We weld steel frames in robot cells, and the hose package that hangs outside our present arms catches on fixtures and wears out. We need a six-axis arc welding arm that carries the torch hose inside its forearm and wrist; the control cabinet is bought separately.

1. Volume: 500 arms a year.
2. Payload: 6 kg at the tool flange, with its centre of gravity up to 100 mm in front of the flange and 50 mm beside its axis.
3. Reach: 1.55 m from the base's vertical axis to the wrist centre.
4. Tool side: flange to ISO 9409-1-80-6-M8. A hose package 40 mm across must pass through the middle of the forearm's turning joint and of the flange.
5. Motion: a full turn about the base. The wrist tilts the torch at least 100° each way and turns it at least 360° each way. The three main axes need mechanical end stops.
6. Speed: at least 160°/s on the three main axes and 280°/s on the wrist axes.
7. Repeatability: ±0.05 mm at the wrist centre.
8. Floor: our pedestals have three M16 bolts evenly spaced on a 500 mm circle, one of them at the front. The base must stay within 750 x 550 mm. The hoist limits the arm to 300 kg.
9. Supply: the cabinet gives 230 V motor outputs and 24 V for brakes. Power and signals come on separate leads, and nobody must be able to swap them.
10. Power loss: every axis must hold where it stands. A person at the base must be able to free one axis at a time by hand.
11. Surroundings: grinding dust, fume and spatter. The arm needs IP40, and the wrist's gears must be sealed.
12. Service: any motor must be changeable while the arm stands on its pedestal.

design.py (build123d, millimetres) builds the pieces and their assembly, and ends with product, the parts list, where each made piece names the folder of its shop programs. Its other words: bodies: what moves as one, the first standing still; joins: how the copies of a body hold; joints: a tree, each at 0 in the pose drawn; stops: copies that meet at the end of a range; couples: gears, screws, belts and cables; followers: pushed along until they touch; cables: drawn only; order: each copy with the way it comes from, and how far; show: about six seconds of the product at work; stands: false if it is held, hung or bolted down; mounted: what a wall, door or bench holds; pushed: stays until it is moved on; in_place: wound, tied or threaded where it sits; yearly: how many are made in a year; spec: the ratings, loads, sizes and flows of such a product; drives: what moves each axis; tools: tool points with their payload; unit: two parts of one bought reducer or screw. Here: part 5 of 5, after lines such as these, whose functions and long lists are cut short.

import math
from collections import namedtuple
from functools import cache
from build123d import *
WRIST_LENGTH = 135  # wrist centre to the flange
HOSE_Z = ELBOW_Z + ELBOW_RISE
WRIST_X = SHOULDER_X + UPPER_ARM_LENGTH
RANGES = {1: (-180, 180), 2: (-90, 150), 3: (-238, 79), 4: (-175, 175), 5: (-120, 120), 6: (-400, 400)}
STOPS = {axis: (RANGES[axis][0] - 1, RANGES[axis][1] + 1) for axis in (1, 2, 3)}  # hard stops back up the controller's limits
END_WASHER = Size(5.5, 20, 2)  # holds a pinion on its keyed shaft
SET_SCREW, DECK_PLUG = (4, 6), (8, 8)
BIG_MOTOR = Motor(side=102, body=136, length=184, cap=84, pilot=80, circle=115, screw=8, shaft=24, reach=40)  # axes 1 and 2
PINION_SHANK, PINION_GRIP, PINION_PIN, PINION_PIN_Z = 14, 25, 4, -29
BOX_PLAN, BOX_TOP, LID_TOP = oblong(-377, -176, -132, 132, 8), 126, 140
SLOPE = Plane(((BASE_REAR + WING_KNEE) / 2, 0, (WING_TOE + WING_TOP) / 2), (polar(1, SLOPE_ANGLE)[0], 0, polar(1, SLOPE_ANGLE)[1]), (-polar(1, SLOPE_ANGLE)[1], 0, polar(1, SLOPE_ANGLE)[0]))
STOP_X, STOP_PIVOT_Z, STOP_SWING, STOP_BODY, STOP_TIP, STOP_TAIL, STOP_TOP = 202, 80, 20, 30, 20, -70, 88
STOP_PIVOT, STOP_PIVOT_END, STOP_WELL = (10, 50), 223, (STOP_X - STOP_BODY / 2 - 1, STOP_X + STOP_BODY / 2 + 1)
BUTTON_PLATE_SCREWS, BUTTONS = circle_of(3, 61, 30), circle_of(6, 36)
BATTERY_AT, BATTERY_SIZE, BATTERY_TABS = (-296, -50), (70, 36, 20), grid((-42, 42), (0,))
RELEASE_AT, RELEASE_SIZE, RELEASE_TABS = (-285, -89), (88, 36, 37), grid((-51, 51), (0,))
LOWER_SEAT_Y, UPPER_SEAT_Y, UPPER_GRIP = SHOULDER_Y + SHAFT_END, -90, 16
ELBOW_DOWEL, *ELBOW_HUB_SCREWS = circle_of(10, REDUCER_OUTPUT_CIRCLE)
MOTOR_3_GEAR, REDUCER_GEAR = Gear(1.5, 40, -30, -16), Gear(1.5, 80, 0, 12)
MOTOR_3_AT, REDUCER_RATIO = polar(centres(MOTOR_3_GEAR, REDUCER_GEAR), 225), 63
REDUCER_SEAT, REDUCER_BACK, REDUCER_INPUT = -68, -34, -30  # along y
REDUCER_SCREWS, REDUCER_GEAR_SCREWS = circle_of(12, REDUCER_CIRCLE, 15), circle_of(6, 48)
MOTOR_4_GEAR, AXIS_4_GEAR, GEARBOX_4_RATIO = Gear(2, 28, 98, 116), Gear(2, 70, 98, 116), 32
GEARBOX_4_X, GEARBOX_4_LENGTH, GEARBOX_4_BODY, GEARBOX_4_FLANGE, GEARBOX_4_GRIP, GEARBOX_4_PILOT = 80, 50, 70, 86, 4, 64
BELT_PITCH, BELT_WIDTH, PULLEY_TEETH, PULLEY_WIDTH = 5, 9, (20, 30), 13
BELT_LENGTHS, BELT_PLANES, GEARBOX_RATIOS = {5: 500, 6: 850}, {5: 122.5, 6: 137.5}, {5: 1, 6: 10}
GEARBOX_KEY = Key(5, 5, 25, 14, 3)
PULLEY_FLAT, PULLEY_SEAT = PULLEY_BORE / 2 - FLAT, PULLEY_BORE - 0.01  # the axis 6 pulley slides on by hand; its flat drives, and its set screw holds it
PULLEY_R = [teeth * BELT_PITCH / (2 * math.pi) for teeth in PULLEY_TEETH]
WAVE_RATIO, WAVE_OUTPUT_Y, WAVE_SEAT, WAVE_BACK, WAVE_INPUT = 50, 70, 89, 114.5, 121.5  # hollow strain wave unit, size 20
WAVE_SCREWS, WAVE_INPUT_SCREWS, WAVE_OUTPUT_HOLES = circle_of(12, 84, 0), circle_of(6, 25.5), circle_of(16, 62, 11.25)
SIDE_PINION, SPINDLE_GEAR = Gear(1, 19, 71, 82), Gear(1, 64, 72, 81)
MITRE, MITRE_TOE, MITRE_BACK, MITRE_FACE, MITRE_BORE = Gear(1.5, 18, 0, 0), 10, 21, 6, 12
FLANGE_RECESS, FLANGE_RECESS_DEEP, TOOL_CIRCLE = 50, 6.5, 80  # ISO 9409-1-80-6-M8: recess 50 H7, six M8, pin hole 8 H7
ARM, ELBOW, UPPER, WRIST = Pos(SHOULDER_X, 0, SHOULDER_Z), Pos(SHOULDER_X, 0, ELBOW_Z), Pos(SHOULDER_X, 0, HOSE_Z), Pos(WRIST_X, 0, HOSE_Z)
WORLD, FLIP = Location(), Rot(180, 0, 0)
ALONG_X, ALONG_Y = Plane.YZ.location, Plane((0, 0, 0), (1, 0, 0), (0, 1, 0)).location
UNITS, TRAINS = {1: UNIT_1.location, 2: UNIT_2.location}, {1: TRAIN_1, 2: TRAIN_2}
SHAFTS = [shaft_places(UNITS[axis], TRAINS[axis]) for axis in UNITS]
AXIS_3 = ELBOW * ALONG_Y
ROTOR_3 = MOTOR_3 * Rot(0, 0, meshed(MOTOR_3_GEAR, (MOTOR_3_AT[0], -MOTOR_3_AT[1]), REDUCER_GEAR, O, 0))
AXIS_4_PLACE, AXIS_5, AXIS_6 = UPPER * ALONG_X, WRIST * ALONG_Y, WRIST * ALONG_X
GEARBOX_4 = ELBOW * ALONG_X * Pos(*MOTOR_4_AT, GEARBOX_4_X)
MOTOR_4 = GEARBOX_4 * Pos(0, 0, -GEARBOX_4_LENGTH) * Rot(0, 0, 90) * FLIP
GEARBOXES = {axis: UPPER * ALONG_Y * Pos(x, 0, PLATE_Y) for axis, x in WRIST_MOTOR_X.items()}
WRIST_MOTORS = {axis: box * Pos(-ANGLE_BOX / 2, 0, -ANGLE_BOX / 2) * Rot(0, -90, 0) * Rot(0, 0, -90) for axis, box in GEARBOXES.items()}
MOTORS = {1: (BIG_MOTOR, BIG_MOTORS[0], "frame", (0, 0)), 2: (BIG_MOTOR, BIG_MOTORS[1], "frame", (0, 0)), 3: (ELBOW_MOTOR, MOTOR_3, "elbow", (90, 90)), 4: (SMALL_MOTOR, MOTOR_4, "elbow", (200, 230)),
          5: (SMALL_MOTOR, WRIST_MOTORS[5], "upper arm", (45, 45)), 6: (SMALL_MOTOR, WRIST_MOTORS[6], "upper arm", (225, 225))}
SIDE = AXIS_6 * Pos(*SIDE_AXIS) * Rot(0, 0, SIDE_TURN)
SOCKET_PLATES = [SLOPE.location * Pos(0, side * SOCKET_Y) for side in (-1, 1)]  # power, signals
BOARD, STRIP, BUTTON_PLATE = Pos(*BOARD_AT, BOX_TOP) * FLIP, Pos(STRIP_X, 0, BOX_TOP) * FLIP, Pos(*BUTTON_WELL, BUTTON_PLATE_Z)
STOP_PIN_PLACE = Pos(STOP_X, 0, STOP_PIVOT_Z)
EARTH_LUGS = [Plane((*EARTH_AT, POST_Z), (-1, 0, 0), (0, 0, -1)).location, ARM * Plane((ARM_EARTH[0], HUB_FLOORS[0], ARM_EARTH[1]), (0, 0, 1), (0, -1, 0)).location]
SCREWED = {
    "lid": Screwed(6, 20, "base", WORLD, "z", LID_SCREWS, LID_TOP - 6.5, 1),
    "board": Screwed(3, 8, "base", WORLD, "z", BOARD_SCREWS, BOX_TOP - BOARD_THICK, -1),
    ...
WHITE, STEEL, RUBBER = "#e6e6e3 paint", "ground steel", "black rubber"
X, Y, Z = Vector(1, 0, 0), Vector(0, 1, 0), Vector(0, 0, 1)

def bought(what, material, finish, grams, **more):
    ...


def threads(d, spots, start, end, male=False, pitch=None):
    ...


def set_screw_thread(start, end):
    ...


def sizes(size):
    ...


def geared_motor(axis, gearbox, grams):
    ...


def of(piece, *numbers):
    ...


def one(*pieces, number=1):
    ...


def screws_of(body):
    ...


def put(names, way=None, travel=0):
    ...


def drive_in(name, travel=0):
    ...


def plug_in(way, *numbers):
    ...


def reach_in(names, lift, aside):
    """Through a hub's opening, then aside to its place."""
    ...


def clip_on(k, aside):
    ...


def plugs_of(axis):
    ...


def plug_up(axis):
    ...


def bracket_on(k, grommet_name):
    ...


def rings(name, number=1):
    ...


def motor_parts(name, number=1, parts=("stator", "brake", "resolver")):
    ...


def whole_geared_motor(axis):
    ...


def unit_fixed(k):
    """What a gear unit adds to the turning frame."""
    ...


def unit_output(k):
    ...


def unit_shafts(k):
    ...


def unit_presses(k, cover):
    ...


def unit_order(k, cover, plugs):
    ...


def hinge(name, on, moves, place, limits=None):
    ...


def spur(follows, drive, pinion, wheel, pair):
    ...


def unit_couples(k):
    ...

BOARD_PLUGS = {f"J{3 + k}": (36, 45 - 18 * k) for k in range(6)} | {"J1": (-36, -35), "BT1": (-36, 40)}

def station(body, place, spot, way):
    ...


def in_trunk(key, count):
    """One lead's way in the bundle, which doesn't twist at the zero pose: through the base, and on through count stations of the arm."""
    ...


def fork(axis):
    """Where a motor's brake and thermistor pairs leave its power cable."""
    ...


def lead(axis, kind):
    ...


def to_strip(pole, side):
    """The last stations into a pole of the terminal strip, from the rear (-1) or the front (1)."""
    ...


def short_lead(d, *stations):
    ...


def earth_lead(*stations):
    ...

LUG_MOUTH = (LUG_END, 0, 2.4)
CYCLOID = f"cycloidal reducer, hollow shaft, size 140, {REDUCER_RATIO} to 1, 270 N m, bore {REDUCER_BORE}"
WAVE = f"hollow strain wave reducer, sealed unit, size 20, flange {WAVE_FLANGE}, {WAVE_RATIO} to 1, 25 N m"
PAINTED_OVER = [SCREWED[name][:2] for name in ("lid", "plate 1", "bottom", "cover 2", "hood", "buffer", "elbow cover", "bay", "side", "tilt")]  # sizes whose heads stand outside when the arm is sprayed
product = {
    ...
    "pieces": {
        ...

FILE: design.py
        **geared_motor(4, f"planetary gearbox {GEARBOX_4_RATIO} to 1, size {GEARBOX_4_PILOT}, flange output in taper roller bearings, 2400 N radial, 1 arcmin", 1400),
        **geared_motor(5, f"right-angle bevel gearbox {GEARBOX_RATIOS[5]} to 1", 650), **geared_motor(6, f"right-angle planetary gearbox {GEARBOX_RATIOS[6]} to 1, 4 arcmin", 750),
        "Reducer 3 case": bought(CYCLOID, "steel", "blackened steel", 2300),
        "Reducer 3 output": bought(CYCLOID, "steel", "bright steel", 2300, threads=threads(8, ELBOW_HUB_SCREWS, UPPER_SEAT_Y, UPPER_SEAT_Y + 16)),
        "Reducer 3 input": bought(CYCLOID, "steel", "bright steel", 450, threads=threads(4, REDUCER_GEAR_SCREWS, REDUCER_INPUT, REDUCER_INPUT - 10)),
        "Reducer 5 case": bought(WAVE, "steel", "grey steel", 650),
        "Reducer 5 output": bought(WAVE, "steel", "bright steel", 500, threads=threads(3, WAVE_OUTPUT_HOLES, WAVE_OUTPUT_Y, WAVE_OUTPUT_Y + 5.9)),
        "Reducer 5 wave generator": bought(WAVE, "steel", "bright steel", 200, threads=threads(3, WAVE_INPUT_SCREWS, WAVE_INPUT, WAVE_INPUT - 8)),
        "Motor pulley": bought("timing pulley 5MGT, 20 teeth, bore 14 with keyway", "aluminium", "aluminium", 20, threads=set_screw_thread(-GEARBOX_KEY.shaft / 2 - SET_SCREW[1], -GEARBOX_KEY.shaft / 2)),
        "Set screw": {"bought": "ISO4026 M{}x{}".format(*SET_SCREW)}, "Deck plug": {"bought": "ISO4026 M{}x{}".format(*DECK_PLUG), "finish": WHITE}, "Washer M6": {"bought": "ISO7089 M6"},
        "Stop pivot": bought("roll pin ISO 8752 {}x{}, heavy".format(*STOP_PIVOT), "spring steel", "blackened steel", 19), "End washer": bought(f"plain washer, extra large, {sizes(END_WASHER)}", "steel", "zinc steel", 4.5),
        "Axis 5 pulley": bought("timing pulley 5MGT, 30 teeth, six-hole flange fixing", "aluminium", "aluminium", 48),
        "Axis 6 pulley": bought("timing pulley 5MGT, 30 teeth, bore 12 with a flat", "aluminium", "aluminium", 56, threads=set_screw_thread(PULLEY_R[1] - 1, PULLEY_FLAT)),
        **{f"Axis {axis} belt": bought(f"timing belt 5MGT, {BELT_WIDTH} wide, endless, {length} long", "rubber", RUBBER, round(length / 27), flexible=True) for axis, length in BELT_LENGTHS.items()},
        "Mitre gear": bought(f"mitre gear, module 1.5, 18 teeth, hardened, ground and matched in pairs, bore {MITRE_BORE} with a flat", "steel", STEEL, 25),
        "Pinion pin": bought(f"roll pin ISO 8752 {PINION_PIN}x{BIG_MOTOR.shaft}", "spring steel", "blackened steel", 1.4), "Dowel 8x16": {"bought": "ISO2338 8x16"}, "Dowel 6x14": {"bought": "ISO2338 6x14"}, "Dowel 4x10": {"bought": "ISO2338 4x10"},
        **{f"Screw M{joint.d}x{joint.length}": {"bought": f"ISO4762 M{joint.d}x{joint.length}", **({"finish": WHITE} if joint[:2] in PAINTED_OVER else {})} for joint in SCREWED.values()},
    },
    "bodies": {
        "base": one("Base") + unit_output(1),
        "stop pin": one("Stop pin"),
        "frame": one("Turning frame", "Gear pan", "Shoulder cover", "Shoulder damper", "Cable hood", "Hood seal") + one("Mark pin", "Buffer sleeve", number=2) + of("Grommet", 1, 2) + of("Oil plug", 1, 2, 3, 4, 7)
        + of("Sealing ring", 1, 2, 3, 4, 7) + one("Harness clip", "Clip sleeve") + unit_fixed(1) + unit_fixed(2) + screws_of("frame"),
        **unit_shafts(1), **unit_shafts(2),
        "lower arm": one("Lower arm", "Shoulder cap", "Elbow cap", "Elbow buffer", "Buffer sleeve", "Elbow damper", "Shoulder ring", "Elbow ring", "Shoulder dust ring", "Elbow dust ring", "Reducer 3 output", "Cable tube")
        + of("Dowel 8x16", 7) + of("Hub grommet", 1, 2) + one("Harness clip", "Clip sleeve", "Earth lug", number=2) + unit_output(2) + screws_of("lower arm"),
        "elbow": one("Elbow housing", "Elbow gear cover", "Motor cover", "Cover tape", "Barrel cover", "Reducer 3 case", "Cable tube seal", "Gearbox 4 case", "Axis 4 bearing outer", "Bearing clamp", "Hose liner", "Lead sleeve", "Lead bracket", "Elbow grommet")
        + of("Oil plug", 5, 6) + of("Sealing ring", 5, 6) + of("Dowel 8x16", 8, 9) + of("Dowel 6x14", 3, 4) + motor_parts("Motor 3") + motor_parts("Motor 4") + plugs_of(3) + plugs_of(4) + screws_of("elbow"),
        "reducer input": one("Reducer 3 input", "Axis 3 wheel") + screws_of("reducer input"),
        "rotor 3": one("Motor 3 rotor", "Axis 3 pinion", "End washer") + screws_of("rotor 3"),
        "pinion 4": one("Gearbox 4 output", "Axis 4 pinion") + screws_of("pinion 4"),
        "upper arm": one("Upper arm", "Axis 4 shaft", "Axis 4 bearing inner", "Side cover", "Side gasket", "Wrist grommet", "Wrist body", "Reducer 5 case", "Gearbox 5 case", "Gearbox 6 case", "Axis 5 belt", "Axis 6 belt")
        + of("Lead bracket", 2) + of("Motor plate", 1, 2) + of("Dowel 6x14", 1, 2, 5) + of("Washer M6", 1, 2, 3, 4) + motor_parts("Motor 5") + motor_parts("Motor 6") + plugs_of(5) + plugs_of(6) + screws_of("upper arm"),
        **{f"rotor {axis}": one(f"Motor {axis} rotor") for axis in (4, 5, 6)},
        **{f"pulley {axis}": one(f"Gearbox {axis} output") + one("Motor pulley", "Set screw", number=axis - 4) for axis in (5, 6)},
        "wave generator": one("Reducer 5 wave generator", "Axis 5 pulley", "Bearing HK1516") + screws_of("wave generator"),
        "tilt": one("Tilt housing", "Reducer 5 output", "Nose gasket", "Nose ring", "End cap", "Bearing 6804 outer", "Bearing 6200 outer", "Bearing HK1412", "Spindle bearing outer", "Spindle seal", "Flange seal") + of("Circlip", 1, 2) + screws_of("tilt"),
        "cross shaft": one("Cross shaft", "Mitre gear", "Cross shim", "Axis 6 pulley", "Bearing 6804 inner") + of("Set screw", 3),
        "side shaft": one("Side shaft", "Bearing 6200 inner", "Mitre shim") + of("Mitre gear", 2),
        "flange": one("Tool flange", "Spindle", "Spindle bearing inner", "Dowel 4x10") + screws_of("flange"),
    },
    "joins": [[*pair, "press"] for pair in (
        *unit_presses(1, "Gear pan-1"), *unit_presses(2, "Shoulder cover-1"), ["Dowel 8x16-7", "Reducer 3 output-1"],
        one("Stop pivot", "Base"), one("Cable tube", "Reducer 3 output"), one("Cable tube seal", "Elbow housing"),
        one("Axis 4 bearing outer", "Barrel cover"), one("Axis 4 bearing inner", "Axis 4 shaft"), ["Dowel 6x14-5", "Axis 4 shaft-1"], one("Dowel 4x10", "Spindle"),
        *[[f"Dowel 6x14-{k}", "Wrist body-1"] for k in (1, 2)], *[[dowel, "Elbow housing-1"] for dowel in of("Dowel 8x16", 8, 9) + of("Dowel 6x14", 3, 4)],
        one("Mitre gear", "Cross shaft"), ["Mitre gear-2", "Side shaft-1"], one("Bearing 6804 inner", "Cross shaft"), one("Bearing HK1516", "Reducer 5 wave generator"),
        one("Bearing 6200 inner", "Side shaft"), one("Spindle bearing inner", "Spindle"), one("Spindle bearing outer", "Nose ring"), one("Flange seal", "Nose ring"),
        *[one(piece, "Tilt housing") for piece in ("Bearing 6804 outer", "Bearing 6200 outer", "Bearing HK1412", "Spindle seal", "End cap")])]
    + [[*pair, "snap"] for pair in (*[[f"Grommet-{k}", "Cable hood-1"] for k in (1, 2)], one("Hub grommet", "Shoulder ring"), ["Hub grommet-2", "Elbow ring-1"], one("Elbow grommet", "Lead bracket"),
                                    ["Wrist grommet-1", "Lead bracket-2"], one("Shoulder cap", "Lower arm"), one("Elbow cap", "Lower arm"), one("Hose liner", "Elbow housing"))]
    + [[*pair, "glue"] for pair in (one("Hood seal", "Turning frame"), one("Cover tape", "Elbow housing"), *[one(piece, "Lower arm") for piece in ("Elbow damper", "Shoulder dust ring", "Elbow dust ring")])],
    "joints": [
        *[hinge(f"axis {k}", on, moves, place, list(RANGES[k])) for k, (on, moves, place) in enumerate(
            (("base", "frame", UNITS[1]), ("frame", "lower arm", UNITS[2]), ("lower arm", "elbow", AXIS_3), ("elbow", "upper arm", AXIS_4_PLACE), ("upper arm", "tilt", AXIS_5), ("tilt", "flange", AXIS_6)), 1)],
        hinge("stop pin", "base", "stop pin", STOP_PIN_PLACE * ALONG_X, [-STOP_SWING, STOP_SWING]),
        *[hinge(f"{name} {k}", "frame", f"{name} {k}", place) for k in UNITS for name, place in zip(("third shaft", "second shaft", "rotor"), SHAFTS[k - 1])],
        hinge("reducer input", "elbow", "reducer input", AXIS_3), hinge("rotor 3", "elbow", "rotor 3", ROTOR_3), hinge("pinion 4", "elbow", "pinion 4", GEARBOX_4), hinge("rotor 4", "elbow", "rotor 4", MOTOR_4 * FLIP),
        *[hinge(f"{name} {axis}", "upper arm", f"{name} {axis}", places[axis]) for axis in (5, 6) for name, places in (("pulley", GEARBOXES), ("rotor", WRIST_MOTORS))],
        hinge("wave generator", "upper arm", "wave generator", AXIS_5), hinge("cross shaft", "tilt", "cross shaft", AXIS_5), hinge("side shaft", "tilt", "side shaft", SIDE)],
    "followers": [{"joint": "stop pin", "between": one("Stop pin", "Gear pan"), "pushed": True}],

    "stops": [{"joint": joint, "at": at, "between": one(*pair)} for joint, ends, pair in (
        ("stop pin", (-STOP_SWING, STOP_SWING), ("Stop pin", "Base")), ("axis 1", STOPS[1], ("Stop pin", "Base")),
        ("axis 2", STOPS[2], ("Lower arm", "Shoulder damper")), ("axis 3", STOPS[3], ("Elbow gear cover", "Elbow damper"))) for at in ends],
    "couples": [
        *unit_couples(1), *unit_couples(2),
        {"follows": "reducer input", "drive": "axis 3", "ratio": REDUCER_RATIO, "between": one("Reducer 3 input", "Reducer 3 case"), "unit": True},
        spur("rotor 3", "reducer input", MOTOR_3_GEAR, REDUCER_GEAR, one("Axis 3 pinion", "Axis 3 wheel")),
        spur("pinion 4", "axis 4", MOTOR_4_GEAR, AXIS_4_GEAR, one("Axis 4 pinion", "Axis 4 shaft")),
        {"follows": "rotor 4", "drive": "pinion 4", "ratio": GEARBOX_4_RATIO, "between": one("Motor 4 rotor", "Gearbox 4 output"), "unit": True},
        {"follows": "wave generator", "drive": "axis 5", "ratio": -WAVE_RATIO, "between": one("Reducer 5 wave generator", "Reducer 5 output"), "unit": True},
        {"follows": "pulley 5", "drive": "wave generator", "between": one("Motor pulley", "Axis 5 pulley"), "belt": "Axis 5 belt-1"},
        spur("side shaft", "axis 6", SIDE_PINION, SPINDLE_GEAR, one("Side shaft", "Spindle")),
        {"follows": "cross shaft", "drive": "side shaft", "ratio": 1, "between": of("Mitre gear", 1, 2)},
        # pulley 6 also turns with axis 5, and the controller takes that off; a couple has one drive only
        {"follows": "pulley 6", "drive": "cross shaft", "between": ["Motor pulley-2", "Axis 6 pulley-1"], "belt": "Axis 6 belt-1"},
        *[{"follows": f"rotor {axis}", "drive": f"pulley {axis}", "ratio": ratio, "between": one(f"Motor {axis} rotor", f"Gearbox {axis} output"), "unit": True} for axis, ratio in GEARBOX_RATIOS.items()]],
    "drives": [
        *[{"joint": f"axis {k}", "by": motor_parts("Main motor", k, ("stator", "rotor")), "rated": 740, "peak": 1800, "speed": 180, "brake": True} for k in UNITS],
        *[{"joint": f"axis {k}", "by": motor_parts(f"Motor {k}", 1, ("stator", "rotor")), "rated": rated, "peak": peak, "speed": speed, "brake": True, **({"with": "axis 5"} if k == 6 else {})}
          for k, rated, peak, speed in ((3, 240, 600, 180), (4, 60, 130, 320), (5, 25, 56, 360), (6, 14, 30, 500))]],
    "tools": [{"on": "Tool flange-1", "at": [WRIST_X + WRIST_LENGTH, 0, HOSE_Z], "payload_kg": 6}],
    "cables": [*[lead(axis, kind) for axis in range(1, 7) for kind in (0, 1)],
               short_lead(6, (SOCKET_PLATES[1], (0, 0, -9), -Z), (WORLD, (-310, 120, 36), -Y), (BOARD, (*BOARD_PLUGS["J1"], 9), -Z)),
               short_lead(3, (Pos(*BATTERY_AT, BOX_TOP) * FLIP, (-25, 0, BATTERY_SIZE[2]), Z), (WORLD, (-328, -28, 80), Y), (BOARD, (*BOARD_PLUGS["BT1"], 9), -Z)),
               short_lead(3, (Pos(*RELEASE_AT, BOX_TOP) * FLIP, (RELEASE_SIZE[0] / 2, -10, 26), X), *to_strip(4, 1)),
               *[short_lead(3, (SOCKET_PLATES[0], (30, 8 * pole - 12, -9), -Z), (WORLD, (-262, -110, 52 + 4 * pole), (0.2, 1, 0.2)), *to_strip(pole, -1)) for pole in range(4)],
               *[short_lead(3, fork(axis), *to_strip(5 + axis, 1)) for axis in MOTORS],
               *[short_lead(3, (BUTTON_PLATE, (*spot, -18), -Z), (WORLD, (-232, 125, 44 + 4 * k), -Y), *to_strip(6 + k, -1)) for k, spot in enumerate(BUTTONS)],
               earth_lead(station("base", SOCKET_PLATES[0], (36, 0, -9), -Z), station("base", WORLD, (-230, -110, 55), (1, 0.7, 0.1)), station("base", EARTH_LUGS[0], LUG_MOUTH, -X)),
               earth_lead(station("base", EARTH_LUGS[0], LUG_MOUTH, X), station("base", WORLD, (-195, -35, 55), Y), *in_trunk("earth", 6),
                          station("lower arm", ARM, (12, -179, 92), (0.5, 0.85, 0)), station("lower arm", EARTH_LUGS[1], LUG_MOUTH, -X))],
    "order": [
        put(one("Base")), put(one("Stop pin"), Z, 170), put(one("Stop pivot"), X, 60), put(one("Mark pin") + of("Deck plug", 1, 2, 3, 4), Z, 30),
        put(one("Base clip", "Earth lug"), -Z, 80), drive_in("base clip", 80), drive_in("earth 1", 80),
        {"group": "lid", "steps": [put(one("Box lid")), put(one("Measurement board", "Battery", "Release battery", "Terminal strip"), -Z, 30), drive_in("board"), drive_in("battery", 35), drive_in("release battery", 55), drive_in("strip", 35)]}, put(["@lid"], Z, 50), drive_in("lid"),
        *[step for k, plate, socket in ((1, "Power plate", "Power socket"), (2, "Socket plate", "Socket")) for step in (
            {"group": f"socket {k}", "steps": [put(one(plate)), put(one(socket), SLOPE.z_dir, 30), drive_in(f"socket {k}", 40)]}, put([f"@socket {k}"], SLOPE.z_dir, 30), drive_in(f"plate {k}"))],
        {"group": "buttons", "steps": [put(one("Button plate")), put(of("Brake button", *MOTORS), Z, 30), put(of("Button nut", *MOTORS), -Z, 25)]}, put(["@buttons"], Z, 45), drive_in("buttons", 30),
        {"group": "frame", "steps": [put(one("Turning frame")), *unit_order(1, "Gear pan-1", [1]), put(of("Mark pin", 2), -Z, 20), *plug_in(Z, 7), *unit_order(2, "Shoulder cover-1", [2, 3, 4]), *clip_on(1, 10 * Z),
                                     put(one("Shoulder damper"), -Y, 45), put(of("Buffer sleeve", 2), -Y, 15), drive_in("damper"), put(one("Hood seal"), Y, 130)]},
        put(["@frame"], Z, 40), drive_in("shaft 1"),
        {"group": "lower arm", "steps": [put(one("Lower arm")), put(one("Shoulder dust ring", "Elbow dust ring", "Elbow damper"), Y, 20), put(one("Elbow buffer"), X, 20), put(one("Buffer sleeve"), X, 15), drive_in("buffer")]},
        put(["@lower arm"], -Y, 50), put(one("Shoulder ring"), -Y, 90), drive_in("shaft 2", 130), put(one("Hub grommet"), -Y, 90), reach_in(of("Earth lug", 2), -18 * Y, -40 * Z), drive_in("earth 2", 90), *clip_on(2, -40 * Z),
        {"group": "elbow", "steps": [
            put(one("Elbow housing")), put(of("Dowel 8x16", 8, 9), X, 15), put(of("Dowel 6x14", 3, 4), -Y, 15), put(one("Lead sleeve"), X, 50), drive_in("sleeve", 100), put(one("Cable tube seal"), Y, 12), *bracket_on(1, "Elbow grommet"),
            {"group": "reducer 3", "steps": [put(one("Elbow gear cover")), put(one("Reducer 3 case", "Reducer 3 output", "Reducer 3 input"), Y, 45), drive_in("reducer"), put(one("Axis 3 wheel"), Y, 15), drive_in("wheel 3"),
                                             put(one("Cable tube") + of("Dowel 8x16", 7), -Y, 100), *plug_in(-Y, 5, 6)]}, put(["@reducer 3"], -Y, 80), drive_in("elbow cover"),
            {"group": "motor 3", "steps": [put(motor_parts("Motor 3") + one("Motor 3 rotor")), put(one("Axis 3 pinion"), -Y, 20), put(one("End washer"), -Y, 10), drive_in("pinion 3")]},
            put(["@motor 3"], Y, 45), drive_in("motor 3", 100)]},
        put(["@elbow"], Y, 30), put(one("Elbow ring"), -Y, 80), drive_in("elbow hub", 110), put(of("Hub grommet", 2), -Y, 80),
        {"group": "upper arm", "steps": [
            put(one("Barrel cover")), put(rings("Axis 4 bearing"), X, 25), put(one("Bearing clamp"), X, 15), drive_in("clamp"), put(one("Axis 4 shaft"), -X, 35), put(of("Dowel 6x14", 5), X, 15),
            put(one("Upper arm"), X, 20), drive_in("tube")]},
        put(["@upper arm"], X, 90), drive_in("barrel"), put(one("Hose liner"), X, 300),
        {"group": "drive 4", "steps": [put(whole_geared_motor(4)), put(one("Axis 4 pinion"), X, 10), drive_in("pinion 4")]}, put(["@drive 4"], -X, 130), drive_in("motor 4", 90),
        {"group": "wrist", "steps": [
            put(one("Wrist body")), put(of("Dowel 6x14", 1, 2), -X, 15), put(one("Reducer 5 case", "Reducer 5 output", "Reducer 5 wave generator"), -Y, 55), drive_in("wave"),
            {"group": "tilt", "steps": [
                put(one("Tilt housing")), put(one("Spindle seal"), X, 50), put(one("Bearing HK1412"), X, 50), put(one("Side shaft"), X, 140),
                put(of("Mitre gear", 2), -X, 35), put(of("Circlip", 2), -X, 25), put(one("Mitre shim"), -X, 25), put(rings("Bearing 6200"), -X, 25), put(one("Circlip"), -X, 15), put(one("End cap"), -X, 15),
                {"group": "spindle", "steps": [put(one("Spindle")), put(rings("Spindle bearing"), X, 20), put(one("Dowel 4x10"), X, 12)]}, put(["@spindle"], X, 55),
                put(one("Nose gasket"), X, 20), put(one("Nose ring"), X, 25), drive_in("nose"), put(one("Flange seal"), X, 15), put(one("Tool flange"), X, 20), drive_in("flange", 40),
                {"group": "cross shaft", "steps": [put(one("Cross shaft")), put(rings("Bearing 6804"), -Y, 25), put(one("Cross shim"), -Y, 20), put(one("Mitre gear"), -Y, 20)]}, put(["@cross shaft"], Y, 30)]},
            put(["@tilt"], -Y, 90), drive_in("tilt"), put(one("Bearing HK1516"), Y, 50), put(one("Axis 5 pulley"), Y, 35), drive_in("pulley"), put(one("Axis 6 pulley"), Y, 20), put(of("Set screw", 3), X, 25)]},
        put(["@wrist"], X, 20), put(of("Washer M6", 1, 2, 3, 4), X, 55), drive_in("wrist", 80),
        *[step for k in (5, 6) for step in ({"group": f"drive {k}", "steps": [put(whole_geared_motor(k)), put(of("Motor plate", k - 4), Y, 45), drive_in(f"motor {k}"), put(of("Motor pulley", k - 4), Y, 35), put(of("Set screw", k - 4), -X, 15)]},
                                            put([f"@drive {k}"], Y, 80), drive_in(f"plate {k}"), {"put": one(f"Axis {k} belt"), "in_place": "wound"})],  # endless, and laid over the pulleys
        *bracket_on(2, "Wrist grommet"), *[step for axis in MOTORS for step in plug_up(axis)],
        put(one("Side gasket"), Y, 40), put(one("Side cover"), Y, 40), drive_in("side", 55), put(one("Cover tape"), Y, 110), put(one("Motor cover"), Y, 150), drive_in("bay", 170),
        {"put": one("Cable hood"), "path": [list(4 * Z), list(125 * Y)]}, drive_in("hood", 140), put(of("Grommet", 1, 2), Y, 15), put(one("Shoulder cap", "Elbow cap"), -Y, 15), put(one("Bottom plate"), -Z, 15), drive_in("bottom")],
    "show": [{"move": {"axis 1": -35, "axis 2": 25, "axis 3": 12, "axis 5": 50}, "seconds": 1.3},
             {"move": {"axis 1": 35, "axis 2": 32, "axis 3": 4, "axis 4": 35, "axis 5": 62, "axis 6": 120}, "seconds": 2, "steady": True},
             {"move": {"axis 1": 55, "axis 2": 10, "axis 3": 25, "axis 4": -70, "axis 5": -62, "axis 6": -290}, "seconds": 1.6},
             {"move": {f"axis {k}": 0 for k in range(1, 7)}, "seconds": 1.3}],
    "stands": False,
    "mounted": ["Base-1"],
    "spec": {"grams": 257000, "volts": 230, "watts": 620, "ip": 40, "mates": [["Tool flange-1", f"PCD {TOOL_CIRCLE}"]]},
}
